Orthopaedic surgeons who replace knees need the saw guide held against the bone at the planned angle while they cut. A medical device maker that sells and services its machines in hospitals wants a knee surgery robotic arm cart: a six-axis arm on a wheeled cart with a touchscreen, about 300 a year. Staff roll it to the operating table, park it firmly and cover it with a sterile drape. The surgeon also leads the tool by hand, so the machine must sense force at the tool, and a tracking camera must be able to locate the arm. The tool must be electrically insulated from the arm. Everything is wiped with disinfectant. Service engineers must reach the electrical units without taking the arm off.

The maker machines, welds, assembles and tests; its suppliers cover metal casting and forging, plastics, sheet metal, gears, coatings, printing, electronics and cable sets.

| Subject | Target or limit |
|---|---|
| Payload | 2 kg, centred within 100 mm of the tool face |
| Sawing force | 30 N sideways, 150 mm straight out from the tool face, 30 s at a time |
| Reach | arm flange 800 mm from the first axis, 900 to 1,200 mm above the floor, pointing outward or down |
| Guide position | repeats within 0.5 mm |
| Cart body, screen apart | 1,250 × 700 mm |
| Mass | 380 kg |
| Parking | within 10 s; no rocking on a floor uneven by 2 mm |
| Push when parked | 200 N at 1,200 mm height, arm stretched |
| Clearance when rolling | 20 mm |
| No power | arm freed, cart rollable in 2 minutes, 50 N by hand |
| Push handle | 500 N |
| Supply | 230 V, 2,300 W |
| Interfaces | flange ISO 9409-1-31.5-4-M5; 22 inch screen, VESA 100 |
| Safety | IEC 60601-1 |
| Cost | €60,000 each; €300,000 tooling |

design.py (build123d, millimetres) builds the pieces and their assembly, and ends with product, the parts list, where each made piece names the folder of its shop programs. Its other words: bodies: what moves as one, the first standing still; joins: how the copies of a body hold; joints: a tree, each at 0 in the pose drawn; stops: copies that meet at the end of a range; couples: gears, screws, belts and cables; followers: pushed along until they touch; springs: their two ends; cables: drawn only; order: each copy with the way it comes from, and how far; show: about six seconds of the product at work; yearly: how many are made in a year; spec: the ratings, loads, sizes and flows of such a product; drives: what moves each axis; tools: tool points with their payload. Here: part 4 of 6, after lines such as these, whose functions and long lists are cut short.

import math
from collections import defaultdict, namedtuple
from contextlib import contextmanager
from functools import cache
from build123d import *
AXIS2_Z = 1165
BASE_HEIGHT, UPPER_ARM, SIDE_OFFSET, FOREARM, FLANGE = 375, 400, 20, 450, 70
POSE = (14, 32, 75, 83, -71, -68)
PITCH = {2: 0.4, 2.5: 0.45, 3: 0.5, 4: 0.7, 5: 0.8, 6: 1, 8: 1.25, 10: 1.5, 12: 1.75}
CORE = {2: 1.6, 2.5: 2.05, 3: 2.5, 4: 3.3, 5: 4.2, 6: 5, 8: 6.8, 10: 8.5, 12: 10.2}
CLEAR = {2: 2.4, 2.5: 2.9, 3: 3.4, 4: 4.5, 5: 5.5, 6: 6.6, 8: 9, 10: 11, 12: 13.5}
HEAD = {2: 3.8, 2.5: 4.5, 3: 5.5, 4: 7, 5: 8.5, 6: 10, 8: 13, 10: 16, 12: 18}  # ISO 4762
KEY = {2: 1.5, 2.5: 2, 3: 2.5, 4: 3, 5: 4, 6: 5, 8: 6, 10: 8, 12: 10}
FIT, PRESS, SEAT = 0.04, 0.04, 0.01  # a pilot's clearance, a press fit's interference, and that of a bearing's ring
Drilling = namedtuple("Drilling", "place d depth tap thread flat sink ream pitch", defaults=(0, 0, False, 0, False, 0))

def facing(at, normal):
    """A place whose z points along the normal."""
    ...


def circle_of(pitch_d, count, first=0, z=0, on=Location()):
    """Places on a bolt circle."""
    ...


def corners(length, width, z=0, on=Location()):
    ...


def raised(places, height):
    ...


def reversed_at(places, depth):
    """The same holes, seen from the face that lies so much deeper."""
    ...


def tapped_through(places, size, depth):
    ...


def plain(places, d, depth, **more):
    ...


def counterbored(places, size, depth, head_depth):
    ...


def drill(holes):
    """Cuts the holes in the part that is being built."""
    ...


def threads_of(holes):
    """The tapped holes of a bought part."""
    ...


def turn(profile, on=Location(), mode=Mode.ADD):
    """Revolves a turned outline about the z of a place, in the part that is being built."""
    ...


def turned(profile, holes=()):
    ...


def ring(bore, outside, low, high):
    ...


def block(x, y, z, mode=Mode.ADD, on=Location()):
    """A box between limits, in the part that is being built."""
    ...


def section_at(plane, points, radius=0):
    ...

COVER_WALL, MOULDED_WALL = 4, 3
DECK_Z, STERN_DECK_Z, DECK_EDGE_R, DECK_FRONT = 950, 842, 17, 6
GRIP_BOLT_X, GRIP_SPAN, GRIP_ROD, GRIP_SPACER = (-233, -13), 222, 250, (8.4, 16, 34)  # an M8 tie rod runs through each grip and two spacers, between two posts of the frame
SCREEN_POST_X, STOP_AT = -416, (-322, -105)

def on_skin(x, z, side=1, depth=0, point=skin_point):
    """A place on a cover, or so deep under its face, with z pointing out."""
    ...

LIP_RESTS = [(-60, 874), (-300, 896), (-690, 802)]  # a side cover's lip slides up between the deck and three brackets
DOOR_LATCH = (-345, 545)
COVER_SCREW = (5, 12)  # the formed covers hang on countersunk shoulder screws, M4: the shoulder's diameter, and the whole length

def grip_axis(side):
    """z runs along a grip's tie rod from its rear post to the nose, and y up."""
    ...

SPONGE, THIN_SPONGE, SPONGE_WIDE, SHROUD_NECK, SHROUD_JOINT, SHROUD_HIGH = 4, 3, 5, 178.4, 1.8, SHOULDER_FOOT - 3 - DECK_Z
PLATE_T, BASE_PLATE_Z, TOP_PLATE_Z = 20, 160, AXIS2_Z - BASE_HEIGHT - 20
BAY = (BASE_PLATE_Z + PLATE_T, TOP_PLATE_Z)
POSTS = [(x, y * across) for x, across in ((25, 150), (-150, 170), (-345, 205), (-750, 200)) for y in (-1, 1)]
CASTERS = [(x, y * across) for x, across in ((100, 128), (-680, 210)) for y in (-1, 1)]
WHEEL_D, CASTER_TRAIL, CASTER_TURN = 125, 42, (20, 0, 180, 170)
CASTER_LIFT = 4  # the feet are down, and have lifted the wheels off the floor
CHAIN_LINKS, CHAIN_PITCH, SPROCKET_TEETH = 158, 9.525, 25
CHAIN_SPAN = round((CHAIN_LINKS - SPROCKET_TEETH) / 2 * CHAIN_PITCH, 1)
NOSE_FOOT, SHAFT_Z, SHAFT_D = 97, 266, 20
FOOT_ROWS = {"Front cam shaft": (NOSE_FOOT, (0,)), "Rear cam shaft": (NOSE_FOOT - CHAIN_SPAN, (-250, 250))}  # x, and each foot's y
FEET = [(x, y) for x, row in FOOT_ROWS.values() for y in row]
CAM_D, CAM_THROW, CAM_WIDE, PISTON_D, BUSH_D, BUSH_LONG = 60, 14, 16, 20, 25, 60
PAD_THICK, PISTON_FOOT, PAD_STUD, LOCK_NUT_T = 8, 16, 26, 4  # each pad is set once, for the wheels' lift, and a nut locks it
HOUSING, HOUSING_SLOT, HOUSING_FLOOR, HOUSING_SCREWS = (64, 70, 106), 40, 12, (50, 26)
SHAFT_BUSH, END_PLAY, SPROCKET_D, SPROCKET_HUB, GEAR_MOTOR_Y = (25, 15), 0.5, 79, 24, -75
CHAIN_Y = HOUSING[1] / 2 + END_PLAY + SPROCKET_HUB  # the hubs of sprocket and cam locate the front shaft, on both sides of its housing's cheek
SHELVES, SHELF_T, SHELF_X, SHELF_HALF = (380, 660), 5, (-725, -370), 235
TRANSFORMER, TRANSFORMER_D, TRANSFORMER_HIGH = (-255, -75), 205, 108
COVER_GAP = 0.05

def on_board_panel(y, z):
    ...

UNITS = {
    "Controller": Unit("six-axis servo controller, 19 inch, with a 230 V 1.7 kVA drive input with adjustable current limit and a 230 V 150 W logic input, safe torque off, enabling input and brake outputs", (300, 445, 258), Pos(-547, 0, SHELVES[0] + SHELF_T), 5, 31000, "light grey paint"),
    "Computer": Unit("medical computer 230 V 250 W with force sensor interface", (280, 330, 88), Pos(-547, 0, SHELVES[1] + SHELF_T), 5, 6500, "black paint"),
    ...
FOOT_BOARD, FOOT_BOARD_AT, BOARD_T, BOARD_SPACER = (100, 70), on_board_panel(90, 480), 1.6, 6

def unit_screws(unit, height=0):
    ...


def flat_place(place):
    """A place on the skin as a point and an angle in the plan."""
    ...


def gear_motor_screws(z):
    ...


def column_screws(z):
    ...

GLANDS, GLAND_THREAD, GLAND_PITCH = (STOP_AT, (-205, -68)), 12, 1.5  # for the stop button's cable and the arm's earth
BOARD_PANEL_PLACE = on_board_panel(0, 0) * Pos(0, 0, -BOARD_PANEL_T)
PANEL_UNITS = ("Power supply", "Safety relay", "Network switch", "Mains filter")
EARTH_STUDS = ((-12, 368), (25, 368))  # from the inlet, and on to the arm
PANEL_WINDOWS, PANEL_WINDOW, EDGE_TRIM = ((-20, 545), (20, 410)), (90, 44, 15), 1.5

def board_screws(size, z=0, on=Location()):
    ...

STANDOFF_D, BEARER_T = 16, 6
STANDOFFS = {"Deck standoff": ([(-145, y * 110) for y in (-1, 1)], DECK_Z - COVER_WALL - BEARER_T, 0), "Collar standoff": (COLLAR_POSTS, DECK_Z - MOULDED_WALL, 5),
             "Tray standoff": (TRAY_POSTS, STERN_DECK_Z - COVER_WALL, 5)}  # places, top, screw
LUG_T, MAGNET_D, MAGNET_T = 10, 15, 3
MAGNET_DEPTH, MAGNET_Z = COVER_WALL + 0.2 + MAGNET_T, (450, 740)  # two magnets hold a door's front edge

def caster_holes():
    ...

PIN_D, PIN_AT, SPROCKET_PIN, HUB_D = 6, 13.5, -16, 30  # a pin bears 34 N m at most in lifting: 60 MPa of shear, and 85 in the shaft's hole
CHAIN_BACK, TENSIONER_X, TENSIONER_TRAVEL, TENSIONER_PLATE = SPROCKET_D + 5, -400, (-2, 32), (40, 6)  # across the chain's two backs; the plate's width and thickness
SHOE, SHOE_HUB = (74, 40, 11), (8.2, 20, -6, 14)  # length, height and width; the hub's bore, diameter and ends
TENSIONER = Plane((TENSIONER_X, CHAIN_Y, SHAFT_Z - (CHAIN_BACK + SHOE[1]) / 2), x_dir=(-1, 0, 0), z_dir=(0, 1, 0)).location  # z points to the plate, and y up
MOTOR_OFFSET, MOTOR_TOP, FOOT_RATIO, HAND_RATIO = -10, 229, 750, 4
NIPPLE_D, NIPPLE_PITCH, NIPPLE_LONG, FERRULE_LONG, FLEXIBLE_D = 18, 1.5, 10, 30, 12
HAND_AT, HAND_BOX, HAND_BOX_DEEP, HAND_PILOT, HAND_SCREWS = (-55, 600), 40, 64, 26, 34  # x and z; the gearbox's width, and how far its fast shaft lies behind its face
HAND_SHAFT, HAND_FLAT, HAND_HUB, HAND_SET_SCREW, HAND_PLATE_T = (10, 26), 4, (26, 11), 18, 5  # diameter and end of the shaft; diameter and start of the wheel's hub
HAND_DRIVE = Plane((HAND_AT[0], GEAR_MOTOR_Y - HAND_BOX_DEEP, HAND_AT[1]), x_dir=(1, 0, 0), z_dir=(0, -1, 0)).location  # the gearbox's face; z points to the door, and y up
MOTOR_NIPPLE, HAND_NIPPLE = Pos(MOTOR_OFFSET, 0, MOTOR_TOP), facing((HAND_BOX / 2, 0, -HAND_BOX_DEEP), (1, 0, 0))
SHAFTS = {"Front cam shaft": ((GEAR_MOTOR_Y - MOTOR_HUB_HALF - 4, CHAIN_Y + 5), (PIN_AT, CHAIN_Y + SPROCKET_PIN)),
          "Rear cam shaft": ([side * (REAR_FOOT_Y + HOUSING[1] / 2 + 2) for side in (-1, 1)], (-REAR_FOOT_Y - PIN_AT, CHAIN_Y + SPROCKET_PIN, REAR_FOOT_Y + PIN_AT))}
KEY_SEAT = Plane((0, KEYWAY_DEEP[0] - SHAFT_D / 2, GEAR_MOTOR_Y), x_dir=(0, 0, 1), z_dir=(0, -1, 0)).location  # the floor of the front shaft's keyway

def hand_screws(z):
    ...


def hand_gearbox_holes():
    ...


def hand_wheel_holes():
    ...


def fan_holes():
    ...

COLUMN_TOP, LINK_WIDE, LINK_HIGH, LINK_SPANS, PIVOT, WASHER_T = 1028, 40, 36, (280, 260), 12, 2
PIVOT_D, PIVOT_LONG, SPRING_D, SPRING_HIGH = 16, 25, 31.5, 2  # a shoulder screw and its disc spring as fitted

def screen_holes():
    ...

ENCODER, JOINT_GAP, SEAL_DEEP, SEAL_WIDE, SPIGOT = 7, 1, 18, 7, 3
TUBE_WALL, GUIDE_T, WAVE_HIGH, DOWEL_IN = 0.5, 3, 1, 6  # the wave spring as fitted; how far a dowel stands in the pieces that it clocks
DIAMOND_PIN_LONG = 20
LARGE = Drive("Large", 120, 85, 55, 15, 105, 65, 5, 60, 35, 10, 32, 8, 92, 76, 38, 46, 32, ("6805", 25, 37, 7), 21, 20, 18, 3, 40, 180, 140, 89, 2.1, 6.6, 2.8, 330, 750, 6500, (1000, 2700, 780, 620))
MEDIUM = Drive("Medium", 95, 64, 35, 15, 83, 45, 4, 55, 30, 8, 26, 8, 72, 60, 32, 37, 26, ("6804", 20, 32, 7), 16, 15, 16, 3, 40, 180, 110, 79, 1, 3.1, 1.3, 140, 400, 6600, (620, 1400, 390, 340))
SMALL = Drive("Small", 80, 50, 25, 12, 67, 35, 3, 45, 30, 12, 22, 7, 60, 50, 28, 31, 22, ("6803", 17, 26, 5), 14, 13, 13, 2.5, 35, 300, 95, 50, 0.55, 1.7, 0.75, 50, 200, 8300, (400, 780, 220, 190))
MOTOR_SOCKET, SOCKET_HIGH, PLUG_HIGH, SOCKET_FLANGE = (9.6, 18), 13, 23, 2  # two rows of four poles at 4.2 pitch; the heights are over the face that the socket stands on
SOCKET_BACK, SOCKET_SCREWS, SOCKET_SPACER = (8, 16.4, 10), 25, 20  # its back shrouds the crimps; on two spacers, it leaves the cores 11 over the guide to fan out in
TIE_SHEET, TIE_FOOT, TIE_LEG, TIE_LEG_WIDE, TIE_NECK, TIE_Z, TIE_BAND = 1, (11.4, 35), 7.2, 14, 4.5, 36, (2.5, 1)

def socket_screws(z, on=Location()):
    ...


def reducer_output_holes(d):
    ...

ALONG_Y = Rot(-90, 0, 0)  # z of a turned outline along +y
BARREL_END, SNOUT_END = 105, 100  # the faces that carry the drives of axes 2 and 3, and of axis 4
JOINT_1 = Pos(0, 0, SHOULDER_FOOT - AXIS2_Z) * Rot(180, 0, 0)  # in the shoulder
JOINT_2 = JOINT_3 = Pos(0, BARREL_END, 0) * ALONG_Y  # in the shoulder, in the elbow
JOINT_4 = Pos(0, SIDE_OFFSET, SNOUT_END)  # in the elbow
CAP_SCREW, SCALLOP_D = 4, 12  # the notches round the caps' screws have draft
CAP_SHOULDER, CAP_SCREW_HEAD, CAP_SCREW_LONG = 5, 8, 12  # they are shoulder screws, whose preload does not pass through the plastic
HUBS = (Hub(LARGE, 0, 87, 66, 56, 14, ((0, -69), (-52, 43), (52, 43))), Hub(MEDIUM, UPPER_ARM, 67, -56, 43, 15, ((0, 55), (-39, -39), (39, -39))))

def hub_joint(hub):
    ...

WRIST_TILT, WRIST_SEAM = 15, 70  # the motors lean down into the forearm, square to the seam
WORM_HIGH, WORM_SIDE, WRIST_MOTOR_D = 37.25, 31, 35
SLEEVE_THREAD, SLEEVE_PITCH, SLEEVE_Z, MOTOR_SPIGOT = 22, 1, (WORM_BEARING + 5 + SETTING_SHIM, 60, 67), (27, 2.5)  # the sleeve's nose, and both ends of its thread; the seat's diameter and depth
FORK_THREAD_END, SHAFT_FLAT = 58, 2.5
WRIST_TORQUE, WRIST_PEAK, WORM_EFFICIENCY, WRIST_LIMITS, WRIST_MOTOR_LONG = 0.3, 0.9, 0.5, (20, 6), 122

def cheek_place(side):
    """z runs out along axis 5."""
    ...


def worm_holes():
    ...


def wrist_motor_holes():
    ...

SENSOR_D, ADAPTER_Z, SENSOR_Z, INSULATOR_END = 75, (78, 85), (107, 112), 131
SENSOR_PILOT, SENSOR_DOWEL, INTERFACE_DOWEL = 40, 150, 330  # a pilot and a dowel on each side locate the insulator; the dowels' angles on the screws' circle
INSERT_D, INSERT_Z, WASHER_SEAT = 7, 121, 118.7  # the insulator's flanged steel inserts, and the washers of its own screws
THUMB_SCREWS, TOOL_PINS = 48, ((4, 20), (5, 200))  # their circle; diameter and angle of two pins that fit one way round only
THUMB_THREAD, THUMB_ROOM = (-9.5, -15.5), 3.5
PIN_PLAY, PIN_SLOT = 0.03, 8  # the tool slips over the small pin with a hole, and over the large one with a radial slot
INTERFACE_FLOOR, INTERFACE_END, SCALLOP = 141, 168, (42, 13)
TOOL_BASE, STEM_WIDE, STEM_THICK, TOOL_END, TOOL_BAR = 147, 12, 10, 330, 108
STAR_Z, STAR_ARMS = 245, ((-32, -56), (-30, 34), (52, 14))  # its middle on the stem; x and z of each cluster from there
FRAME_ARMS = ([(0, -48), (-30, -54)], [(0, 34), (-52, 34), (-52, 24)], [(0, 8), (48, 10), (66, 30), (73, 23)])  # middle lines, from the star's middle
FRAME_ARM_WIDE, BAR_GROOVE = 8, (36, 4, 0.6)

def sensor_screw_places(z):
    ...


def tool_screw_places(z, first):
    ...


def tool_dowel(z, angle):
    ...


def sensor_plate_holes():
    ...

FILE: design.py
@cache
def make_sensor_plate():
    low, high = SENSOR_Z
    profile = [(0, low), (SENSOR_D, low), (SENSOR_D, high), (SENSOR_PILOT, high, 0.4), (SENSOR_PILOT, high - 3), (0, high - 3)]
    return turned(profile, sensor_plate_holes() + plain(sensor_screw_places(high), 6, 6) + plain(tool_dowel(high, SENSOR_DOWEL), 4, 6))


@cache
def make_strain_relief():
    return turned([(0, 0), (10, 0), (10, 9), (7, 20), (0, 20)])


def insulator_profile():
    face, pilot = SENSOR_Z[1], SENSOR_PILOT - FIT
    return [(30, face - 2.5, 0.5), (pilot, face - 2.5, 0.5), (pilot, face), (SENSOR_D + 1, face, 0.5), (SENSOR_D + 1, INSULATOR_END, 1), (30, INSULATOR_END, 0.5)]


def insulator_holes():
    """Those from the front, and those from the rear."""
    screws, inserts, face = tool_screw_places(INSULATOR_END, 60), reversed_at(tool_screw_places(SENSOR_Z[1], 0), 0), SENSOR_Z[1]
    return (plain(screws, 10, INSULATOR_END - WASHER_SEAT, flat=True) + plain(screws, CLEAR[4], 20) + plain(tool_dowel(INSULATOR_END, INTERFACE_DOWEL), 4, 6.5, ream=True),
            plain(inserts, 10, INSERT_Z - face, flat=True) + plain(inserts, INSERT_D, 20) + plain(reversed_at(tool_dowel(face, SENSOR_DOWEL), 0), 4, 6.5, ream=True))


def insert_holes():
    return [Drilling(Pos(0, 0, 9.5), CORE[4], 11, 4, 11)]


@cache
def make_insert():
    return turned([(4, -1.5), (9.5, -1.5), (9.5, 0), (INSERT_D - 0.1, 0), (INSERT_D - 0.1, 9.5, 0.3), (4, 9.5)])


@cache
def make_insulator():
    return turned(insulator_profile(), sum(insulator_holes(), []))


def interface_profile():
    z = INSULATOR_END
    return [(0, z - 2), (30 - FIT, z - 2, 0.4), (30 - FIT, z), (87, z, 0.6), (87, z + 3), (79, z + 8), (79, INTERFACE_END, 0.5), (73, INTERFACE_END, 0.5), (73, INTERFACE_FLOOR), (0, INTERFACE_FLOOR)]


def tool_pins(z):
    """Each pin's diameter, and its place with x pointing outward."""
    return [(d, Rot(0, 0, angle) * Pos(28, 0, z)) for d, angle in TOOL_PINS]


def thumb_places(z):
    return circle_of(THUMB_SCREWS, 2, 90, z)


def interface_holes():
    """Those from the front, and the dowel's from the rear."""
    thumbs, pins = thumb_places(INTERFACE_FLOOR), [Drilling(place, d, 6, ream=True) for d, place in tool_pins(INTERFACE_FLOOR)]
    return (counterbored(tool_screw_places(INTERFACE_FLOOR, 0), 4, 11, 5) + plain(thumbs, 6, THUMB_ROOM, flat=True) + tapped_through(thumbs, 5, 10) + pins,
            plain(reversed_at(tool_dowel(INSULATOR_END, INTERFACE_DOWEL), 0), 4, 5.5, ream=True))


@cache
def make_interface():
    radius, deep = SCALLOP
    with BuildPart() as interface:
        turn(interface_profile())
        with Locations((0, 0, INTERFACE_END - deep + radius)):
            Cylinder(radius, 100, rotation=(90, 0, 0), mode=Mode.SUBTRACT)
        drill(sum(interface_holes(), []))
    return interface.part


def tool_base_profile():
    return [(0, INTERFACE_FLOOR), (72.4, INTERFACE_FLOOR, 0.6), (72.4, TOOL_BASE, 1), (0, TOOL_BASE)]


def tool_base_holes():
    """Seen from the seat. The thumb screws pass through three turns of thread, which keep them."""
    thick, (d, pin), thumbs = TOOL_BASE - INTERFACE_FLOOR, tool_pins(INTERFACE_FLOOR)[0], reversed_at(thumb_places(INTERFACE_FLOOR), 0)
    return plain(thumbs, 6, THUMB_ROOM, flat=True) + tapped_through(thumbs, 5, thick) + plain(reversed_at([pin], 0), d + PIN_PLAY, thick + 1.5, sink=d + 1, ream=True)


def pin_slot():
    d, pin = tool_pins(INTERFACE_FLOOR)[1]
    with BuildSketch() as slot:
        SlotOverall(PIN_SLOT, d + PIN_PLAY)
    return pin * slot.sketch


@cache
def make_thumb_screw():
    start, end = THUMB_THREAD
    with BuildPart() as screw:
        turn([(0, end), (5, end, 0.5), (5, start), (3.8, start), (3.8, 0), (12, 0), (12, 2, 0.4), (7, 3), (7, 17), (14, 18), (14, 27, 1), (0, 27)])
        drill(plain(circle_of(16, 6, 0, 28), 4, 12, flat=True))
    return screw.part


@cache
def make_tool_base():
    with BuildPart() as base:
        turn(tool_base_profile())
        extrude(pin_slot(), TOOL_BASE - INTERFACE_FLOOR, mode=Mode.SUBTRACT)
        chamfer(base.faces().sort_by(Axis.Z)[0].inner_wires()[0].edges(), 0.5)
        drill(tool_base_holes())
    return base.part


def tool_frame_outline():
    """A stem with a cross bar, and three arms under the star's; the two long ones end in hooks."""
    with BuildSketch() as frame:
        with Locations((0, TOOL_BASE)):
            Rectangle(STEM_WIDE, TOOL_END - TOOL_BASE - 5, align=(Align.CENTER, Align.MIN))
            Rectangle(22, 14, align=(Align.CENTER, Align.MIN))
        with Locations((0, TOOL_END - 5)):
            SlotOverall(TOOL_BAR, 10)
        for points in FRAME_ARMS:
            for a, b in zip(points, points[1:]):
                way = Vector(*b) - Vector(*a)
                with Locations(Vector(0, STAR_Z) + Vector(*a) + way / 2):
                    SlotCenterToCenter(way.length, FRAME_ARM_WIDE, rotation=math.degrees(math.atan2(way.Y, way.X)))
        fillet([v for v in frame.vertices() if abs(abs(v.X) - STEM_WIDE / 2) < 0.01 and v.Y > TOOL_BASE + 20], 10)
    return frame.sketch


def bar_grooves():
    """Two shallow grooves in the cross bar, on the star's side."""
    with BuildSketch(Plane.XZ.offset(STEM_THICK / 2)) as grooves:
        with Locations(*((side * (TOOL_BAR / 2 - 4 - BAR_GROOVE[0] / 2), TOOL_END - 5) for side in (-1, 1))):
            SlotOverall(*BAR_GROOVE[:2])
    return grooves.sketch


STAR_FACE = Pos(0, -STEM_THICK / 2, STAR_Z) * Rot(90, 0, 0)
STAR_PINS, STAR_PIN = [Pos(0, y) for y in (-16, 8)], (3, 10, 4)  # a dowel and a diamond pin locate the star, in reamed holes: their diameter, length and height


def tool_frame_holes():
    return tapped_through([STAR_FACE], 3, STEM_THICK) + plain([STAR_FACE * at for at in STAR_PINS], 3, STEM_THICK + 1, ream=True)


@cache
def make_tool_frame():
    with BuildPart() as frame:
        extrude(Plane.XZ * tool_frame_outline(), STEM_THICK / 2, both=True)
        extrude(bar_grooves(), -BAR_GROOVE[2], mode=Mode.SUBTRACT)
        drill(tool_frame_holes())
    return frame.part


def reflector_places():
    """Three round each tip of the star, leaning outward."""
    return [Pos(x, y, 7) * Rot(0, 0, turn_by) * Pos(11, 0, 0) * Rot(0, 35, 0) * Pos(0, 0, 5) for x, y in STAR_ARMS for turn_by in (0, 120, 240)]


def star_pin_holes():
    return plain(reversed_at(STAR_PINS, 0), 3, 5)


@cache
def make_star():
    with BuildPart() as star:
        with BuildSketch():
            with BuildLine():
                tips = [(Vector(*at), Vector(*at).normalized().rotate(Axis.Z, 90) * 6) for at in STAR_ARMS]
                for (at, across), (following, other) in zip(tips, tips[1:] + tips[:1]):
                    Line(at + across, at - across)
                    ThreePointArc(at - across, (at.normalized() + following.normalized()).normalized() * 14, following + other)
            make_face()
            with Locations(*STAR_ARMS):
                Circle(10)
            with Locations((0, -12)):
                Circle(9)
        extrude(amount=7)
        for place in reflector_places():
            turn([(0, -9), (9, -9), (15, -3), (15, 1), (12.2, 1), (12.2, 0), (0, 0)], place)
        block((-90, 90), (-90, 90), (-10, 0), Mode.SUBTRACT)
        drill(counterbored([Pos(0, 0, 7)], 3, 8, 3.5) + star_pin_holes())
    return star.part


@cache
def make_reflector():
    return turned(ring(0, 12, 0, 0.8))


# ================================================================ standard parts
ANGULAR = {"7196": (6, 15, 5), "71801": (12, 21, 5), "71803": (17, 26, 5)}  # 25 degrees: they take the worms' thrust, 640 N at most, and the pull on the tool
BEARINGS = {"6805": (25, 37, 7), "6804": (20, 32, 7), "6803": (17, 26, 5), "6706": (30, 37, 4), "6705": (25, 32, 4), **ANGULAR}


@cache
def make_screw(standard, size, length):
    """A socket screw; the face that bears is at z = 0, a countersunk one's top."""
    shank = [(0, -length), (size, -length, 0.12 * size)]
    if standard == "ISO10642":
        head, top = [(size, -0.62 * size), (2.24 * size, 0), (0, 0)], 0
    elif standard == "ISO7380":
        head, top = [(size, 0), (1.9 * size, 0), (1.9 * size, 0.08 * size), (1.6 * size, 0.3 * size), (0.8 * size, 0.55 * size), (0, 0.55 * size)], 0.55 * size
    else:
        head, top = [(size, 0), (HEAD[size], 0), (HEAD[size], size, 0.1 * size), (0, size)], size
    with BuildPart() as screw:
        turn(shank + head)
        with BuildSketch(Plane.XY.offset(top)):
            RegularPolygon(KEY[size] / 2 * (1 if standard == "ISO4762" else 0.8), 6, major_radius=False)
        extrude(amount=-0.45 * size, mode=Mode.SUBTRACT)
    return screw.part


SEMS_LONG, SEMS_WASHERS = 10, 2  # on thin flanges and sheet the screws carry a captive spring lock washer and a plain one, together so high


@cache
def make_sems_screw(size):
    """The plain washer bears on z = 0."""
    plain_d, spring_d, middle = size + 4, HEAD[size] + 0.3, SEMS_WASHERS * 0.45
    with BuildPart() as screw:
        add(Pos(0, 0, SEMS_WASHERS) * make_screw("ISO4762", size, SEMS_LONG))
        turn([(0, 0), (plain_d, 0), (plain_d, middle), (spring_d, middle), (spring_d, SEMS_WASHERS), (0, SEMS_WASHERS)])
    return screw.part


@cache
def make_cap_screw():
    """Its head's underside is at z = 0; its shoulder is drawn tight on the casting."""
    size, end = CAP_SCREW, CAP_SCREW_LONG
    with BuildPart() as screw:
        turn([(0, -end), (size, -end, 0.5), (size, -MOULDED_WALL), (CAP_SHOULDER, -MOULDED_WALL), (CAP_SHOULDER, 0), (CAP_SCREW_HEAD, 0), (CAP_SCREW_HEAD, size, 0.4), (0, size)])
        with BuildSketch(Plane.XY.offset(size)):
            RegularPolygon(KEY[size] / 2, 6, major_radius=False)
        extrude(amount=-0.45 * size, mode=Mode.SUBTRACT)
    return screw.part


@cache
def make_cover_screw():
    """Its top is at z = 0. Its shoulder is drawn tight on the frame, so the preload does not pass through the cover."""
    (shoulder, end), head = COVER_SCREW, 2.24 * 4
    with BuildPart() as screw:
        turn([(0, -end), (4, -end, 0.5), (4, -COVER_WALL), (shoulder, -COVER_WALL), (shoulder, (shoulder - head) / 2), (head, 0), (0, 0)])
        with BuildSketch():
            RegularPolygon(1.25, 6, major_radius=False)
        extrude(amount=-1.8, mode=Mode.SUBTRACT)
    return screw.part


@cache
def make_set_screw(size, length):
    with BuildPart() as screw:
        turn([(0, -length), (size, -length, 0.12 * size), (size, 0), (0, 0)])
        with BuildSketch():
            RegularPolygon(size / 4, 6, major_radius=False)
        extrude(amount=-0.39 * length, mode=Mode.SUBTRACT)
    return screw.part


@cache
def make_tapping_screw(size, length):
    return turned([(0, -length), (size / 2, -length), (size, 1.5 - length), (size, 0), (1.9 * size, 0), (1.9 * size, 0.75 * size, 0.3 * size), (0, 0.75 * size)])


@cache
def make_rod(size, length):
    return turned([(0, -length), (size, -length, 0.6), (size, 0), (0, 0)])


@cache
def make_nut(size, across, high):
    with BuildPart() as nut:
        with BuildSketch():
            RegularPolygon(across / 2, 6, major_radius=False)
            Circle(size / 2, mode=Mode.SUBTRACT)
        extrude(amount=high)
    return nut.part


@cache
def make_shoulder_screw():
    """ISO 7379 16 x 25"""
    end, shank = -PIVOT_LONG - 18, PIVOT_D - FIT
    with BuildPart() as screw:
        turn([(0, end), (PIVOT, end, 1), (PIVOT, -PIVOT_LONG), (shank, -PIVOT_LONG), (shank, 0), (24, 0), (24, 11, 1), (0, 11)])
        with BuildSketch(Plane.XY.offset(11)):
            RegularPolygon(4, 6, major_radius=False)
        extrude(amount=-6, mode=Mode.SUBTRACT)
    return screw.part


@cache
def make_spring_washer():
    """DIN 2093 A 31.5, 2.45 high when free; as fitted it presses with 3.3 kN."""
    bore, thick = PIVOT_D + 0.3, 1.75
    return turned([(bore, SPRING_HIGH - thick), (SPRING_D - 2, 0), (SPRING_D, 0), (SPRING_D, thick), (bore + 2, SPRING_HIGH), (bore, SPRING_HIGH)])


@cache
def make_ring(name, outer):
    bore, outside, width = BEARINGS[name]
    between = bore + 0.32 * (outside - bore)
    return turned(ring(between + 0.1, outside, 0, width) if outer else ring(bore, between, 0, width))


@cache
def make_dowel(d, length):
    return turned([(0, 0), (d, 0, 0.1 * d), (d, length, 0.1 * d), (0, length)])


@cache
def make_diamond_pin(d, long=DIAMOND_PIN_LONG, head=DOWEL_IN):
    """A slip fit, set in retaining compound. Its head is relieved to two lands, which face along y: it locates that way, and leaves room along x."""
    neck, land, waist = long - head, d / 8, 0.35 * d
    with BuildPart() as pin:
        add(make_dowel(d - PIN_PLAY, long))
        for side in (-1, 1):
            relief = [(land, -d / 2), (waist, 0), (land, d / 2), (d, d / 2), (d, -d / 2)]
            extrude(section_at(Plane.XY.offset(neck), [(side * x, y) for x, y in relief]), head, dir=(0, 0, 1), mode=Mode.SUBTRACT)
    return pin.part


@cache
def make_door_magnet():
    return turned([(0, 0), (MAGNET_D, 0, 0.15), (MAGNET_D, MAGNET_T, 0.15), (0, MAGNET_T)])


TERMINAL_T, TERMINAL_LONG = 0.8, 20


@cache
def make_earth_lug():
    with BuildPart() as lug:
        turn(ring(5.3, 10, 0, TERMINAL_T))
        block((-2, 2), (-12, -4), (0, TERMINAL_T))
        turn([(0, 10), (5, 10), (5, TERMINAL_LONG), (0, TERMINAL_LONG)], Pos(0, 0, 2.4) * Rot(90, 0, 0))
    return lug.part


@cache
def make_grommet():
    return turned([(7.5, 1.5, 0.5), (16, 1.5, 0.7), (16, 0), (12, 0), (12, -4.2), (13.4, -4.2), (11.5, -6), (7.5, -6, 0.5)])


@cache
def make_gland():
    """M12 x 1.5, for a cable of 3 to 6.5; its thread points to -z."""
    with BuildPart() as gland:
        turn([(6.5, -8), (GLAND_THREAD, -8), (GLAND_THREAD, 5.5), (16.8, 5.5), (16.8, 16), (12, 22), (6.5, 22)])
        with BuildSketch():
            RegularPolygon(7.5, 6, major_radius=False)
            Circle(GLAND_THREAD / 2, mode=Mode.SUBTRACT)
        extrude(amount=3.5)
    return gland.part


@cache
def make_filler_plug():
    with BuildPart() as plug:
        turn([(0, -5), (6, -5), (6, 0), (12, 0), (12, 3.5, 0.5), (0, 3.5)])
        with BuildSketch(Plane.XY.offset(3.5)):
            RegularPolygon(2, 6, major_radius=False)
        extrude(amount=-3, mode=Mode.SUBTRACT)
    return plug.part


@cache
def make_pad_socket():
    """An M12 socket that is potted into the connector pad."""
    return turned([(0, -5), (12.2, -5), (12.2, 0), (16, 0), (16, 3, 0.5), (13, 3), (13, 8, 0.6), (9, 8), (9, 4), (0, 4)])


@cache
def make_capped_socket():
    """A hexagon, two grip rings and the cap."""
    with BuildPart() as socket:
        turn([(0, -5), (12.2, -5), (12.2, 0), (13, 0), (13, 5.5), (15, 5.5, 0.4), (15, 9.5, 0.4), (13.6, 9.5), (13.6, 10.5), (15, 10.5, 0.4), (15, 14.5, 0.4), (13.6, 14.5), (13.6, 15.2), (15, 15.2), (15, 18, 0.6), (0, 18)])
        with BuildSketch():
            RegularPolygon(7.5, 6, major_radius=False)
        extrude(amount=4.5)
    return socket.part


@cache
def make_elbow_plug():
    """A sleeve, and a ribbed boot with the cable's outlet."""
    with BuildPart() as plug:
        turn([(0, 1), (9, 1), (9, 5), (13, 5), (13, 13), (15, 13), (15, 31), (11, 36, 1), (0, 36)])
        for k in range(5):
            turn(ring(13.4, 16, 19 + 2.4 * k, 20 + 2.4 * k), mode=Mode.SUBTRACT)
        turn([(0, 0), (11, 0), (11, 12), (7, 22), (0, 22)], Pos(0, 0, 29) * Rot(90, 0, 0))
    return plug.part


# ================================================================ pieces: what each is made of, or bought as
WHITE, BLUE, GREY, FRAME_GREY, SILVER = "#f2f2ee paint", "#2f8fd0 paint", "#4d565e paint", "#3a3f44 paint", "#b4b7ba paint"
STEEL, STAINLESS, ALLOY, CASTING, SHEET_ALLOY = "mild steel S235", "stainless steel 316", "aluminium 6061-T6", "aluminium A356", "aluminium 5052-H32"
FORMED, MOULDED, SHAFT_STEEL, LAMINATE = "ABS V0", "PC-ABS V0", "alloy steel 42CrMo4", "phenolic laminate"


def made(material, finish):
    return {"material": material, "finish": finish}


def bought(name, material, finish, grams, holes=(), **more):
    return {"bought": name, "material": material, "finish": finish, "grams": grams, **({"threads": threads_of(holes)} if holes else {}), **more}


def diamond_pin(d, long=DIAMOND_PIN_LONG, head=DOWEL_IN):
    return bought(f"diamond locating pin {d} e7 x {long}, head {head} long, hardened", "steel", "steel", round(0.0055 * long * d**2, 1))


def stud(size, start, end):
    return [{"male": True, "d": size, "pitch": PITCH[size], "from": [0, 0, start], "to": [0, 0, end]}]


def fine_thread(male, at, start, end):
    return {"male": male, "d": SLEEVE_THREAD, "pitch": SLEEVE_PITCH, "from": [*at, start], "to": [*at, end]}


def nipple_thread(male, place):
    return [{"male": male, "d": NIPPLE_D, "pitch": NIPPLE_PITCH, "from": list(place.position), "to": list((place * Pos(0, 0, NIPPLE_LONG)).position)}]


M22 = [{"male": True, "d": 22, "pitch": 1.5, "from": [0, 0, 0], "to": [0, 0, -14]}]
CASTER = "twin-wheel swivel caster 125 mm, 150 kg, M12 fixing"
SLIDE = "telescopic slide 170 mm with detent, disconnect lever and mounting angle"
FOOT_MOTOR = f"self-locking worm gear motor 24 V 60 W, {FOOT_RATIO} to 1, 60 N m at 4 rpm, hollow shaft 20 with keyway, limit switches and rear shaft for hand operation"
HAND_GEARBOX = f"right-angle planetary gearbox {HAND_BOX} mm, {HAND_RATIO} to 1, 5 N m, with an input for a flexible shaft"
CHAIN_TENSIONER = "chain tensioner for 06B-1: polyethylene slide shoe on a steel hub, for an M8 screw"
TILTER = "monitor tilt head VESA 100 with torque hinge 15 N m, 10 kg"
MONITOR = "medical touchscreen 22 inch, 24 V 45 W"
SENSOR = "six-axis force and torque sensor 330 N 30 N m, 24 V 2 W"
WRIST_MOTOR = f"servo motor 200 W {WRIST_TORQUE} N m, up to 9000 rpm, with 24 V 0.35 N m brake and absolute encoder"
BEVELS = "case-hardened and ground bevel gear pair, module 1.25, 24 and 16 teeth, lapped together"
WORM_SET = "duplex worm gear set, module 1.25, 50 to 1: hardened and ground worm with a 6 mm D bore and an M4 hole for a set screw, throated bronze rim"
PIECES = {
    **{name: made(STEEL, FRAME_GREY) for name in ("Base plate", "Top plate", "Post", "Shelf", "Board panel", "Front bracket", "Middle bracket", "Rear bracket", "Latch lug", "Door strike", "Hand wheel plate", "Tensioner plate", "Deck bearer", "Front grip post", "Rear grip post", *STANDOFFS)},
    **{name: made(FORMED, WHITE) for name in ("Left cover", "Right cover", "Left door", "Right door", "Nose cover", "Deck", "Tray")},
    **{name: made(FORMED, GREY) for name in ("Left skirt", "Right skirt")},
    **{name: made(MOULDED, "#f2f2ee plastic") for name in ("Shroud", "Nose cap", "Column cover")},
    **{name: made(MOULDED, "#2f8fd0 plastic") for name in ("Hatch", "Shoulder dome", "Shoulder cap", "Upper arm cap", "Elbow cap")},
    **{name: made("PA12", WHITE) for name in ("Belly cover", "Connector pad")},
    **{name: made("PA12", BLUE) for name in ("Left grip", "Right grip", "Tracker star")},
    **{name: made(CASTING, WHITE) for name in ("Base", "Shoulder", "Upper arm", "Elbow", "Forearm", "Handle")},
    **{name: made(STAINLESS, "stainless steel") for name in ("Collar", "Peg", "Tool interface", "Tool base", "Tool frame")},
    **{name: made(ALLOY, WHITE) for name in ("Column", "Lower link", "Upper link")},
    **{name: made(ALLOY, "aluminium") for name in ("Cam housing", "Wrist cover", "Motor flange", "Sensor adapter", "Pivot cap")},
    **{name: made("stainless steel 304", "stainless steel") for name in ("Tie bracket", "Shroud strap")},
    **{name: made(ALLOY, "black anodised") for name in ("Wrist body", "Body cap")},
    **{name: made("steel C45", "blackened steel") for name in ("Cam", "Piston", "King pin", *SHAFTS)},
    **{name: made(SHAFT_STEEL, "steel") for name in ("Pitch wheel", "Roll wheel")},
    **{name: made("FR4", "green plastic") for name in ("Foot board", "Brake board")},
    **{name: made(SHEET_ALLOY, WHITE) for name in ("Stern panel", "Cable hook", "Screen carrier")},
    "Screen grip": made(ALLOY, BLUE),
    "Plug plate": made(SHEET_ALLOY, "aluminium"),
    "Fork": made(CASTING, SILVER) | {"threads": [fine_thread(False, (WORM_HIGH, side * WORM_SIDE), WRIST_SEAM - MOTOR_SPIGOT[1], FORK_THREAD_END) for side in (-1, 1)]},
    "Bearing sleeve": made("stainless steel 303", "stainless steel") | {"threads": [fine_thread(True, (0, 0), *SLEEVE_Z[1:])]},
    "Flange": made(SHAFT_STEEL, "nickel"),
    "Insulator": made(LAMINATE, "#cbbfa6 plastic"),
    "Foot spring": made("spring steel", "steel"),
    "Caster mount": bought(CASTER, "steel", "zinc steel", 450, caster_holes()),
    "Caster fork": bought(CASTER, "PA6", "#c9cbcc plastic", 550),
    "Caster wheels": bought(CASTER, "PA6", "#9da1a4 plastic", 800),
    "Foot pad": bought("levelling pad 40 mm, M8 stud", "steel", "black rubber", 50, threads=stud(8, PAD_THICK, PAD_THICK + PAD_STUD)),
    "Lock nut": {"bought": "ISO4035 M8"},
    "Piston bush": bought(f"bronze bush {PISTON_D} E6 x {BUSH_D} s6 x {BUSH_LONG}", "phosphor bronze", "bronze", 92),

    "Shaft bush": bought(f"sintered bronze bush {SHAFT_D} E7 x {SHAFT_BUSH[0]} r7 x {SHAFT_BUSH[1]}", "sintered bronze", "bronze", 18),
    "Parallel key": bought("parallel key DIN 6885 A 6 x 6 x 45", "steel", "steel", 12),
    "Sprocket": bought(f"sprocket 06B-1, {SPROCKET_TEETH} teeth, bored {SHAFT_D} with pin hole", "steel", "blackened steel", 250),
    "Chain": bought(f"roller chain 06B-1, {CHAIN_LINKS} links, one a connecting link", "steel", "steel", 615),
    "Tensioner shoe": bought(CHAIN_TENSIONER, "HDPE", "black plastic", 20),
    "Tensioner hub": bought(CHAIN_TENSIONER, "steel", "zinc steel", 40),
    "Tensioner washer": {"bought": "ISO7089 M8"},
    "Foot motor": bought(FOOT_MOTOR, "aluminium", "dark grey paint", 2250, threads=nipple_thread(True, MOTOR_NIPPLE)),
    "Foot motor output": bought(FOOT_MOTOR, "steel", "steel", 450),
    "Hand gearbox": bought(HAND_GEARBOX, "aluminium", "black anodised", 450, threads=threads_of(hand_gearbox_holes()) + nipple_thread(True, HAND_NIPPLE)),
    "Hand gearbox shaft": bought(HAND_GEARBOX, "steel", "steel", 60),
    "Hand wheel": bought(f"disc hand wheel 80 with revolving handle, bore {HAND_SHAFT[0]} H7, tapped for a set screw", "aluminium", "#d0201a paint", 170, hand_wheel_holes()),
    "Ferrule": bought(f"end fitting of a flexible shaft, 5 mm core with square ends in a {FLEXIBLE_D} mm casing, 1 N m both ways, union nut M{NIPPLE_D} x {NIPPLE_PITCH}", "steel", "zinc steel", 40, threads=nipple_thread(False, Location())),
    "Transformer": bought("medical isolation transformer 230 V 2.5 kVA with thermal fuse and 10 A output breaker", "steel", "black plastic", 18000),
    **{name: bought(unit.bought, "steel", unit.finish, unit.grams) for name, unit in UNITS.items()},
    "Fan": bought("fan 120 mm, 24 V 4 W, with filter", "PBT-GF30", "black plastic", 180, fan_holes()),
    "Mains inlet": bought("mains inlet IEC C20 with two-pole switch and 16 A breaker", "PA6", "black plastic", 70),
    "Panel socket": bought("keyed panel socket M22, 8 poles", "brass", "chrome", 45, threads=M22),
    "Stop button": bought("emergency stop button M22, two contacts 24 V", "PA6", "#d0201a plastic", 60, threads=M22),
    "Brake selector": bought("rotary selector switch M22, off and six positions, 24 V 2 A, with dial", "PA6", "black plastic", 50, threads=M22),
    "Release button": bought("push button M22, momentary, 24 V 2 A", "PA6", "#e0b81e plastic", 35, threads=M22),
    "Feet button": bought("key switch M22, spring return, 24 V 2 A", "PA6", "black plastic", 60, threads=M22),
    "Power switch": bought("on/off push button M22, latching, recessed, 24 V 2 A", "PA6", "#2e9a4a plastic", 35, threads=M22),
    "Panel nut": bought("panel nut M22 x 1.5", "brass", "chrome", 8, threads=[{"male": False, "d": 22, "pitch": 1.5, "from": [0, 0, 0], "to": [0, 0, 4]}]),
    "Arm socket": bought("keyed modular socket in a 16 B bulkhead housing, 20 poles 500 V 16 A, 50 signal poles and earth", "aluminium", "light grey paint", 260),
    "Arm plug": bought("keyed modular plug in a 16 B hood, 20 poles 500 V 16 A, 50 signal poles and earth", "aluminium", "light grey paint", 330),
    "Motor socket": bought("keyed crimp receptacle with screw flange, 2 x 4 poles at 4.2 pitch, 600 V 13 A", "PA6", "white plastic", 4),
    "Socket spacer": bought(f"hexagon spacer M3 x {SOCKET_SPACER}, tapped through", "steel", "zinc steel", 3, [Drilling(Pos(0, 0, SOCKET_SPACER), CORE[3], SOCKET_SPACER, 3, SOCKET_SPACER)]),
    **{f"Cable tie {d}": bought(f"cable tie {TIE_BAND[0]} wide, cut off round a bundle of {d}", "PA6", "white plastic", 0.1) for d in (4.5, 5)},
    "Motor plug": bought("keyed crimp plug with latch, 2 x 4 poles at 4.2 pitch, 600 V 13 A", "PA6", "white plastic", 3),
    "Door magnet": {"bought": f"MAGNET {MAGNET_D}x{MAGNET_T}"},
    "Lock washer": bought("serrated lock washer DIN 6798 A5.3", "spring steel", "zinc steel", 0.3),
    "Earth lug": bought("earth ring terminal M5, 2.5 mm2", "copper", "zinc steel", 1.5),
    "Grommet": bought("cable grommet 7.5 x 12 x 4", "rubber EPDM", "black rubber", 1),
    "Nut": {"bought": "ISO4032 M5"},
    "Edge grommet": bought("edge grommet for 5 mm sheet, cut to length", "rubber EPDM", "black rubber", 4),
    **{name: bought(f"self-adhesive closed-cell silicone sponge tape {thick} thick, cut to length", "foam", "#e4e4e0 rubber", grams) for name, thick, grams in (("Base seal", SPONGE, 4), ("Deck seal", SPONGE, 0.6), ("Shroud seal", THIN_SPONGE, 0.1))},
    "Cable gland": {"bought": "GLAND M12"},
    "Shim": bought("shim ring 11 x 14 x 0.5", "steel", "steel", 0.2),
    "Tip shim": bought("ground shim pack 6.1 x 8.5 x 1.5", "steel", "steel", 0.3),
    "Sleeve shim": bought("ground shim pack 18.5 x 20.9 x 1.5", "steel", "steel", 0.9),
    "Pinion shim": bought("ground shim ring 8.1 x 19.5 x 0.5", "steel", "steel", 1),
    "Bevel shim": bought("ground shim ring 10.1 x 20 x 0.5", "steel", "steel", 0.9),
    "Cover shim": bought("ground shim ring 34 x 36.8 x 0.5", "steel", "steel", 0.6),
    "Bearing spacer": bought("ground spacer 17.1 x 19.5 x 23, matched for a light preload", "steel", "steel", 12),
    "Grip spacer": bought("spacer 8.4 x 16 x 34", "aluminium", "aluminium", 13),
    "Insert": bought("flanged threaded insert M4, 7 x 11", "stainless steel 303", "stainless steel", 2.5, insert_holes()),
    "Washer": {"bought": "ISO7089 M4"},
    **{f"Sems screw M{size}": bought(f"socket screw M{size} x {SEMS_LONG} with captive spring lock washer and plain washer, DIN 6900", "steel", "zinc steel", grams, threads=stud(size, 0, SEMS_WASHERS - SEMS_LONG)) for size, grams in ((4, 2.4), (5, 3.9))},
    "Cap screw": bought(f"socket shoulder screw M{CAP_SCREW}, shoulder {CAP_SHOULDER} x {MOULDED_WALL}, {CAP_SCREW_LONG} long", "steel", "blackened steel", 2.7, threads=stud(CAP_SCREW, -MOULDED_WALL, -CAP_SCREW_LONG)),
    "Cover screw": bought(f"countersunk socket shoulder screw M4, shoulder {COVER_SCREW[0]} x {COVER_WALL}, {COVER_SCREW[1]} long", "steel", "zinc steel", 1.7, threads=stud(4, -COVER_WALL, -COVER_SCREW[1])),
    "Thumb screw": bought("captive thumb screw M5, 6 of thread, hardened", "stainless steel 420", "stainless steel", 16, threads=stud(5, *THUMB_THREAD)),
    "King pin bush": bought("bronze bush 25 E6 x 28 s6 x 30", "phosphor bronze", "bronze", 33),
    "Column washer": bought("friction washer 25.2 x 40 x 2", LAMINATE, "#5a4632 plastic", 2),
    "Lead bush": bought("insulating cable bush 5 x 7 x 7", "PA6", "white plastic", 0.15),
    "Pad bush": bought("insulating cable bush 29 x 32 x 9", "PA6", "white plastic", 1.4),
    "Shoulder screw": bought("shoulder screw ISO 7379 16 x 25, M12", "steel", "blackened steel", 90, threads=stud(PIVOT, -PIVOT_LONG, -PIVOT_LONG - 18)),
    "Spring washer": bought("disc spring washer DIN 2093 A 31.5", "spring steel", "blackened steel", 8),
    "Board spacer": bought("spacer 3.2 x 6 x 6", "PA6", "white plastic", 0.2),
    "Star diamond pin": diamond_pin(*STAR_PIN),
    "Skirt spacer": bought("spacer 5.3 x 12 x 26", "aluminium", "aluminium", 7),
    "Skirt sleeve": bought("headed compression limiter 5.3 x 8 x 4, head 14 x 1", "steel", "zinc steel", 1.9),
    "Friction washer": bought("friction washer 16.2 x 40 x 2", LAMINATE, "#5a4632 plastic", 3),
    "Left tray rail": bought(SLIDE, "steel", "zinc steel", 170),
    "Right tray rail": bought(SLIDE, "steel", "zinc steel", 170),
    "Left tray runner": bought(SLIDE, "steel", "zinc steel", 280),
    "Right tray runner": bought(SLIDE, "steel", "zinc steel", 280),
    "Tilt head": bought(TILTER, "aluminium", WHITE, 250),
    "Tilt plate": bought(TILTER, "steel", WHITE, 380),
    "Screen": bought(MONITOR, "PC-ABS", "#eeeeea plastic", 5200, screen_holes()),
    "Screen glass": bought(MONITOR, "glass", "#10141c plastic", 1200),
    "Wrist motor": bought(WRIST_MOTOR, "aluminium", "black paint", 480, wrist_motor_holes()),
    "Wrist motor shaft": bought(WRIST_MOTOR, "steel", "steel", 16),
    "Worm": bought(WORM_SET, "steel", "steel", 52, worm_holes()),
    "Wheel rim": bought(WORM_SET, "phosphor bronze", "bronze", 105),
    "Bevel wheel": bought(BEVELS, "steel", "steel", 20),
    "Bevel pinion": bought(BEVELS, "steel", "steel", 26),
    "End washer": bought("washer 3.2 x 10 x 1", "steel", "zinc steel", 0.5),
    "Filler plug": bought("grease plug M6 with bonded seal", "stainless steel 304", "stainless steel", 4, threads=stud(6, 0, -5)),
    "Sensor socket": bought("keyed socket M12, 8 poles", "brass", "chrome", 14),
    "Capped socket": bought("keyed socket M12 with cap", "brass", "chrome", 22),
    "Sensor plug": bought("keyed elbow plug M12, 8 poles", "PA6", "black plastic", 16),
    "Sensor body": bought(SENSOR, "aluminium", "stainless steel", 160),
    "Sensor board": bought(SENSOR, "FR4", "green plastic", 8),
    "Sensor plate": bought(SENSOR, "aluminium", "stainless steel", 70, sensor_plate_holes()),
    "Strain relief": bought(SENSOR, "TPE", "black rubber", 2),
    "Reflector": bought("retro-reflective disc 12 mm", "PET", "#c8ccd0 plastic", 0.1),
    **{f"Bearing {name} {ring_name}": bought(f"sealed thin-section ball bearing {name}, {' x '.join(map(str, BEARINGS[name]))}", "steel", "steel", grams) for name in ("6705", "6706") for ring_name, grams in (("inner", 3), ("outer", 5))},
    **{f"Bearing {name} {ring_name}": bought(f"sealed angular contact ball bearing {name}, {' x '.join(map(str, size))}", "steel", "steel", size[1] * share) for name, size in ANGULAR.items() for ring_name, share in (("inner", 0.1), ("outer", 0.2))},
}
for d in (LARGE, MEDIUM, SMALL):
    roller, reducer, motor, brake = d.grams
    gearing, winding = f"hollow cycloidal reducer {d.outside} mm, {d.ratio} to 1, {d.limit} N m at most", f"frameless servo motor {d.watts} W {d.torque} N m, up to {d.rpm} rpm"
    holding, reading = f"spring-applied holding brake 24 V {d.holding} N m", f"hollow multi-turn absolute encoder {d.nose} mm, 19 bit, 5 V"
    bearing = f"crossed roller bearing {d.bore} x {d.outside} x {d.width}"
    PIECES |= {f"{d.name} {name}": piece for name, piece in {
        "motor housing": made(ALLOY, "aluminium"), "end shield": made(ALLOY, "aluminium"), "rotor shaft": made(SHAFT_STEEL, "steel"), "cable tube": made("stainless steel 304", "stainless steel"),
        "tube seat": made("acetal (POM)", "white plastic"), "tube guide": made(LAMINATE, "#5a4632 plastic"), "wave spring": bought(f"wave spring washer for a {d.bearing[2]} mm bearing", "spring steel", "steel", 0.4),
        "stator": bought(winding, "steel", "copper", 0.75 * motor), "rotor": bought(winding, "steel", "steel", 0.25 * motor),
        "brake": bought(holding, "steel", "blackened steel", 0.9 * brake), "brake disc": bought(holding, "steel", "steel", 0.1 * brake),
        "encoder": bought(reading, "aluminium", "green plastic", 45), "encoder disc": bought(reading, "steel", "steel", 9),
        "reducer case": bought(gearing, "steel", "blackened steel", 0.735 * reducer), "reducer output": bought(gearing, "steel", "steel", 0.24 * reducer, reducer_output_holes(d)),
        "reducer input": bought(gearing, "steel", "steel", 0.025 * reducer),
        "outer race": bought(bearing, "steel", "steel", 0.6 * roller), "inner race": bought(bearing, "steel", "steel", 0.4 * roller),
        "diamond pin": diamond_pin(d.screw),
        "lip seal": bought(f"lip seal {d.outside} x {d.seal} x {SEAL_WIDE}", "rubber NBR", "black rubber", d.seal // 5)}.items()}

# ================================================================ where the copies go, and in which order
# Screws are class 12.9 in the arm and 8.8 in the cart; those of arm, casters, feet and screen pivots go in with thread lock.
PLACES, BODIES, JOINS, ORDER = defaultdict(list), defaultdict(list), [], []
UNDER_WAY = [ORDER]
HERE, UP, DOWN, FORE, AFT = Location(), (0, 0, 1), (0, 0, -1), (1, 0, 0), (-1, 0, 0)
SIDES = {"Right": -1, "Left": 1}
SCREW_NAMES = {"ISO4762": "Screw", "ISO10642": "Countersunk screw", "ISO7380": "Button screw", "ISO4026": "Set screw", "TAPPING": "Tapping screw"}


def spot(place):
    return [round(v, 3) for v in place.position]


def way_of(place, sign=1):
    return [round(sign * v, 6) for v in Plane(place).z_dir]


def copy(name, place, body="cart", **joins):
    """Places one copy; joins name what it is pressed into, glued or welded to."""
    PLACES[name].append(place)
    name = f"{name}-{len(PLACES[name])}"
    BODIES[body].append(name)
    JOINS.extend([name, other, kind] for kind, others in joins.items() for other in ([others] if isinstance(others, str) else others))
    return name


def step(names, way=None, travel=0, **more):
    UNDER_WAY[-1].append({"put": list(names), **({"from": list(way), "travel": travel} if way else {}), **more})
    return names


def put(name, place, way=None, travel=0, body="cart", **joins):
    return step([copy(name, place, body, **joins)], way, travel)[0]


@contextmanager
def aside(name, way=None, travel=0, **more):
    """What is put inside is built as a group, which then goes in as one."""
    UNDER_WAY.append([])
    yield
    ORDER.append({"group": name, "steps": UNDER_WAY.pop()})
    step(["@" + name], way, travel, **more)


def fasteners(name, standard, places, travel, body, way_in=(), **joins):
    """Each comes in along its own axis; way_in: the moves by which it gets there."""
    PIECES.setdefault(name, {"bought": standard})
    by_way = defaultdict(list)
    for place in places:
        by_way[tuple(way_of(place))].append(copy(name, place, body, **joins))
    for way, names in by_way.items():
        step(names, path=[[travel * v for v in way], *way_in]) if way_in else step(names, way, travel)


def screws(size, length, places, body="cart", standard="ISO4762", travel=0, way_in=(), **joins):
    sizes = f"{'M' * (standard != 'TAPPING')}{size}x{length}"
    return fasteners(f"{SCREW_NAMES[standard]} {sizes}", f"{standard} {sizes}", places, travel or length + 2, body, way_in, **joins)


def sems_screws(size, places, travel=SEMS_LONG, way_in=()):
    return fasteners(f"Sems screw M{size}", None, places, travel, "cart", way_in)


def cover_screws(places):
    return fasteners("Cover screw", None, places, COVER_SCREW[1] + 2, "cart")


def dowels(d, length, places, into, body="cart", way_in=()):
    return fasteners(f"Dowel {d}x{length}", f"ISO2338 {d}x{length}", places, length + 2, body, way_in, press=into)


def bearing(name, place, way, travel, inner, outer):
    """inner and outer: the body of each ring, and the copy that it is pressed on or in."""
    rings = []
    for ring_name, (body, seat) in (("inner", inner), ("outer", outer)):
        PIECES.setdefault(f"Bearing {name} {ring_name}", {"bought": f"BEARING {name}"})
        rings.append(copy(f"Bearing {name} {ring_name}", place, body, press=seat or ()))
    return step(rings, way, travel)


def within(frame, places):
    return [frame * place for place in places]


def places_of(holes, frame=HERE):
    return [frame * hole.place for hole in holes]


# ---------------------------------------------------------------- the welded frame
plate = put("Base plate", Pos(0, 0, BASE_PLATE_Z))
posts = step([copy("Post", Pos(x, y, BAY[0]) * Rot(0, 0, 180 * (y > 0)), weld=plate) for x, y in POSTS], UP, 20)
put("Tensioner plate", TENSIONER * Pos(0, 0, SHOE_HUB[3]), UP, 20, weld=plate)
for z in SHELVES:
    put("Shelf", Pos(0, 0, z), UP, 400, weld=posts[4:])
board_panel = put("Board panel", BOARD_PANEL_PLACE, FORE, 20, weld=posts[4:6])
for side, post in zip((-1, 1), posts[4:6]):
    put("Latch lug", Pos(0, 0, DOOR_LATCH[1]) * Rot(90 - 90 * side, 0, 0), (0, side, 0), 20, weld=post)
STRIKES = {side: step([copy("Door strike", Pos(0, 0, z) * Rot(90 - 90 * side, 0, 0), weld=post) for z in MAGNET_Z], (0, side, 0), 20) for side, post in zip((-1, 1), posts)}
put("Hand wheel plate", HAND_DRIVE, AFT, 20, weld=posts[0])
top_plate = put("Top plate", Pos(0, 0, TOP_PLATE_Z), UP, 20, weld=posts)
TOP = Pos(0, 0, TOP_PLATE_Z + PLATE_T)
for name, (x, z) in zip(("Front bracket", "Middle bracket", "Rear bracket"), LIP_RESTS):
    step([copy(name, TOP * flat_place(on_skin(x, z, side, COVER_WALL + COVER_GAP)), weld=top_plate) for side in (-1, 1)], UP, 20)
for name, (points, *_) in STANDOFFS.items():
    step([copy(name, TOP * Pos(point), weld=top_plate) for point in points], UP, 20)
for side in (-1, 1):
    for name, z in (("Rear grip post", -LUG_T / 2), ("Front grip post", GRIP_SPAN + LUG_T / 2)):
        put(name, grip_axis(side) * Pos(0, 0, z) * Rot(0, 90 - 90 * side, 0) * Pos(0, 0, -LUG_T / 2), UP, 20, weld=top_plate)
put("Deck bearer", Pos(0, 0, DECK_Z - COVER_WALL - BEARER_T), UP, 20, weld=["Deck standoff-1", "Deck standoff-2"])
step([copy("Cable gland", TOP * Pos(at)) for at in GLANDS], UP, 20)
column = put("Column", Pos(SCREEN_POST_X, 0, 0), UP, 20)
screws(8, 35, reversed_at(column_screws(TOP_PLATE_Z), 0))
step([copy("Transformer", Pos(*TRANSFORMER, BAY[0]))], path=[[0, 0, 20], [0, -TRANSFORMER[1], 0], [700, 0, 0]])
screws(10, 120, [Pos(*TRANSFORMER, BAY[0] + TRANSFORMER_HIGH)])

# ---------------------------------------------------------------- casters and feet
CASTER_AXLES = []
for k, ((x, y), heading) in enumerate(zip(CASTERS, CASTER_TURN), 1):
    swivel = Pos(x, y, CASTER_LIFT) * Rot(0, 0, heading)
    CASTER_AXLES.append(swivel * Pos(-CASTER_TRAIL, 0, WHEEL_D / 2) * ALONG_Y)
    step([copy("Caster mount", Pos(x, y, CASTER_LIFT)), copy("Caster fork", swivel, f"caster {k}"), copy("Caster wheels", CASTER_AXLES[-1], f"wheels {k}")], DOWN, 20)
screws(12, 40, [Pos(x, y, BAY[0]) for x, y in CASTERS])

CAM_BODIES = ("front cams", "rear cams", "rear cams")
CAM_AXES = [Pos(x, y, SHAFT_Z) * Rot(0, 0, 180 * (y < 0)) * ALONG_Y for x, y in FEET]
SHAFT_AXES = [Pos(x, 0, SHAFT_Z) * ALONG_Y for x, _ in FOOT_ROWS.values()]
for k, (x, y) in enumerate(FEET, 1):
    put("Piston bush", Pos(x, y, BAY[0] + HOUSING_FLOOR - BUSH_LONG), UP, BUSH_LONG, press=plate)
    with aside(f"cam housing {k}", UP, 20):
        housing = put("Cam housing", Pos(x, y, BAY[0]))
        for side in (-1, 1):
            put("Shaft bush", Pos(x, y + side * HOUSING_SLOT / 2, SHAFT_Z) * cheek_place(side), (0, side, 0), 20, press=housing)
    screws(6, 25, corners(*HOUSING_SCREWS, BAY[0] + HOUSING_FLOOR, Pos(x, y)), travel=130)
    put("Foot spring", Pos(x, y, BAY[0] + HOUSING_FLOOR), UP, 100)
    put("Piston", Pos(x, y, 0), UP, 400, f"foot {k}")
    with aside(f"pad {k}", DOWN, 25):
        put("Foot pad", Pos(x, y, 0), body=f"foot {k}")
        put("Lock nut", Pos(x, y, PISTON_FOOT - LOCK_NUT_T), UP, PAD_STUD, f"foot {k}")
    put("Cam", CAM_AXES[k - 1], UP, 70, CAM_BODIES[k - 1])
step([copy("Foot motor", Pos(NOSE_FOOT, GEAR_MOTOR_Y, BAY[0])), copy("Foot motor output", SHAFT_AXES[0] * Pos(0, 0, GEAR_MOTOR_Y), "front cams")], UP, 20)
screws(6, 25, gear_motor_screws(BAY[0] + 6)[:2], way_in=[[-100, 0, 0], [0, -300, 0]])
screws(6, 25, gear_motor_screws(BAY[0] + 6)[2:])
for axis, body in zip(SHAFT_AXES, CAM_BODIES):
    put("Sprocket", axis * Pos(0, 0, CHAIN_Y), UP, 20, body)
with aside("front shaft", (0, -1, 0), 180):
    put("Front cam shaft", SHAFT_AXES[0], body="front cams")
    put("Parallel key", SHAFT_AXES[0] * KEY_SEAT, UP, 10, "front cams")
put("Rear cam shaft", SHAFT_AXES[1], (0, 1, 0), 580, "rear cams")
for (name, (_, pins)), axis, body in zip(SHAFTS.items(), SHAFT_AXES, CAM_BODIES):
    for y in pins:
        dowels(PIN_D, HUB_D, [axis * facing((-HUB_D / 2, 0, y), (1, 0, 0))], f"{name}-1", body, [[0, 0, 60], [0, math.copysign(340, y) - y, 0]] * (body == "rear cams"))
TENSIONER_BACK = TENSIONER * Pos(0, 0, SHOE_HUB[3] + TENSIONER_PLATE[1])
step([copy("Tensioner shoe", TENSIONER), copy("Tensioner hub", TENSIONER)], way_of(TENSIONER, -1), 20)
screws(8, 35, reversed_at([TENSIONER], -SHOE_HUB[2]))
put("Tensioner washer", TENSIONER_BACK, way_of(TENSIONER), 12)
fasteners("Tensioner nut", "ISO4032 M8", raised([TENSIONER_BACK], 1.6), 12, "cart")
step([copy("Chain", Pos(NOSE_FOOT - CHAIN_SPAN / 2, CHAIN_Y, SHAFT_Z) * ALONG_Y)], in_place="wound")  # laid on open, and closed by its connecting link
step([copy("Hand gearbox", HAND_DRIVE), copy("Hand gearbox shaft", HAND_DRIVE, "hand wheel")], path=[[0, 35, 0], [0, 0, 70], [0, -300, 0]])
screws(4, 12, within(HAND_DRIVE, hand_screws(HAND_PLATE_T)))
put("Hand wheel", HAND_DRIVE, way_of(HAND_DRIVE), 30, "hand wheel")
screws(4, 8, [HAND_DRIVE * facing((0, HAND_FLAT + 8, HAND_SET_SCREW), (0, 1, 0))], "hand wheel", "ISO4026", 45)
FERRULES = Pos(NOSE_FOOT, GEAR_MOTOR_Y, BAY[0]) * MOTOR_NIPPLE, HAND_DRIVE * HAND_NIPPLE
for at in FERRULES:
    put("Ferrule", at, way_of(at), 15)

# ---------------------------------------------------------------- electrical units
step([copy("Edge grommet", on_board_panel(y, z), glue=board_panel) for y, z in PANEL_WINDOWS], FORE, 10)
for name, unit in sorted(UNITS.items(), key=lambda item: -item[1].place.position.Y):
    upright, way_in = name in PANEL_UNITS, [-400, 0, 0] if name == "Battery unit" else [0, -550, 0]
    step([copy(name, unit.place)], path=[[8, 0, 0] if upright else [0, 0, 5], way_in])
    sems_screws(unit.screw, within(unit.place, unit_screws(unit, 2)), travel=110 if upright else 24, way_in=[way_in])


def earth_terminal(place, body="cart"):
    """A lug on a serrated washer, which bites through the coat; gives the face that a screw or nut bears on."""
    for name, height in (("Lock washer", 0), ("Earth lug", TERMINAL_T)):
        put(name, place * Pos(0, 0, height), way_of(place), 10, body)
    return place * Pos(0, 0, 2 * TERMINAL_T)


def mount_board(name, size, place):
    step([copy("Board spacer", at) for at in board_screws(size, 0, place)], way_of(place), 10)
    put(name, place * Pos(0, 0, BOARD_SPACER), way_of(place), 20)
    screws(3, 12, board_screws(size, BOARD_SPACER + BOARD_T, place), travel=40)


screws(5, 8, [earth_terminal(on_board_panel(y, z)) for y, z in EARTH_STUDS])
mount_board("Foot board", FOOT_BOARD, FOOT_BOARD_AT)

ARM = Pos(0, 0, AXIS2_Z)
LINK_1 = ARM * Rot(0, 0, POSE[0])
LINK_2 = LINK_1 * Rot(0, POSE[1], 0)
LINK_3 = LINK_2 * Pos(0, 0, UPPER_ARM) * Rot(0, POSE[2], 0)
LINK_4 = LINK_3 * Pos(0, SIDE_OFFSET, 0) * Rot(0, 0, POSE[3])
WRIST = LINK_4 * Pos(0, 0, FOREARM)
LINK_5 = WRIST * Rot(0, POSE[4], 0)
LINK_6 = LINK_5 * Rot(0, 0, POSE[5])
# Axes 1 to 4: the drive, where its case and its output stand, and the bodies of both
DRIVES = {1: (LARGE, LINK_1 * JOINT_1, ARM * JOINT_1, "shoulder", "cart"), 2: (LARGE, LINK_1 * JOINT_2, LINK_2 * JOINT_2, "shoulder", "upper arm"),
          3: (MEDIUM, LINK_3 * JOINT_3, LINK_2 * hub_joint(HUBS[1]), "elbow", "upper arm"), 4: (SMALL, LINK_3 * JOINT_4, LINK_4 * Pos(0, 0, SNOUT_END), "elbow", "forearm")}
# Each motor has a bundle of loose ETFE cores, 600 V: three phases and earth of 1 mm2 (axes 1 and 2) or 0.6 mm2, a brake pair, and a screened pair that feeds and reads the encoder.
HARNESS = {1: 5, 2: 5, 3: 4.5, 4: 4.5, 5: 4.5, 6: 4.5, 7: 4, 8: 2.5}  # diameters; 7 is the force sensor's, and 8 the upper arm's earth of 2.5 mm2
MOTORS, REDUCERS, MOTOR_PLUGS = {}, {}, {}


def plug_in(axis, seat, body):
    """The contacts are pushed into the plug when its cores have been threaded through the joints; then the bundle is tied down."""
    place, d = seat * Pos(0, 0, TIE_SHEET), HARNESS[axis]
    MOTOR_PLUGS[axis] = body, place * Pos(d / 2 - TIE_LEG, 0, TIE_Z)
    bracket = put("Tie bracket", seat, way_of(place), 10, body)
    socket = put("Motor socket", place, way_of(place), 45, body)
    screws(3, 10, socket_screws(SOCKET_FLANGE, place), body, travel=50)
    put("Motor plug", place, way_of(place), 40, body, snap=socket)
    step([copy(f"Cable tie {d}", MOTOR_PLUGS[axis][1], body, tie=bracket)], in_place="tied")
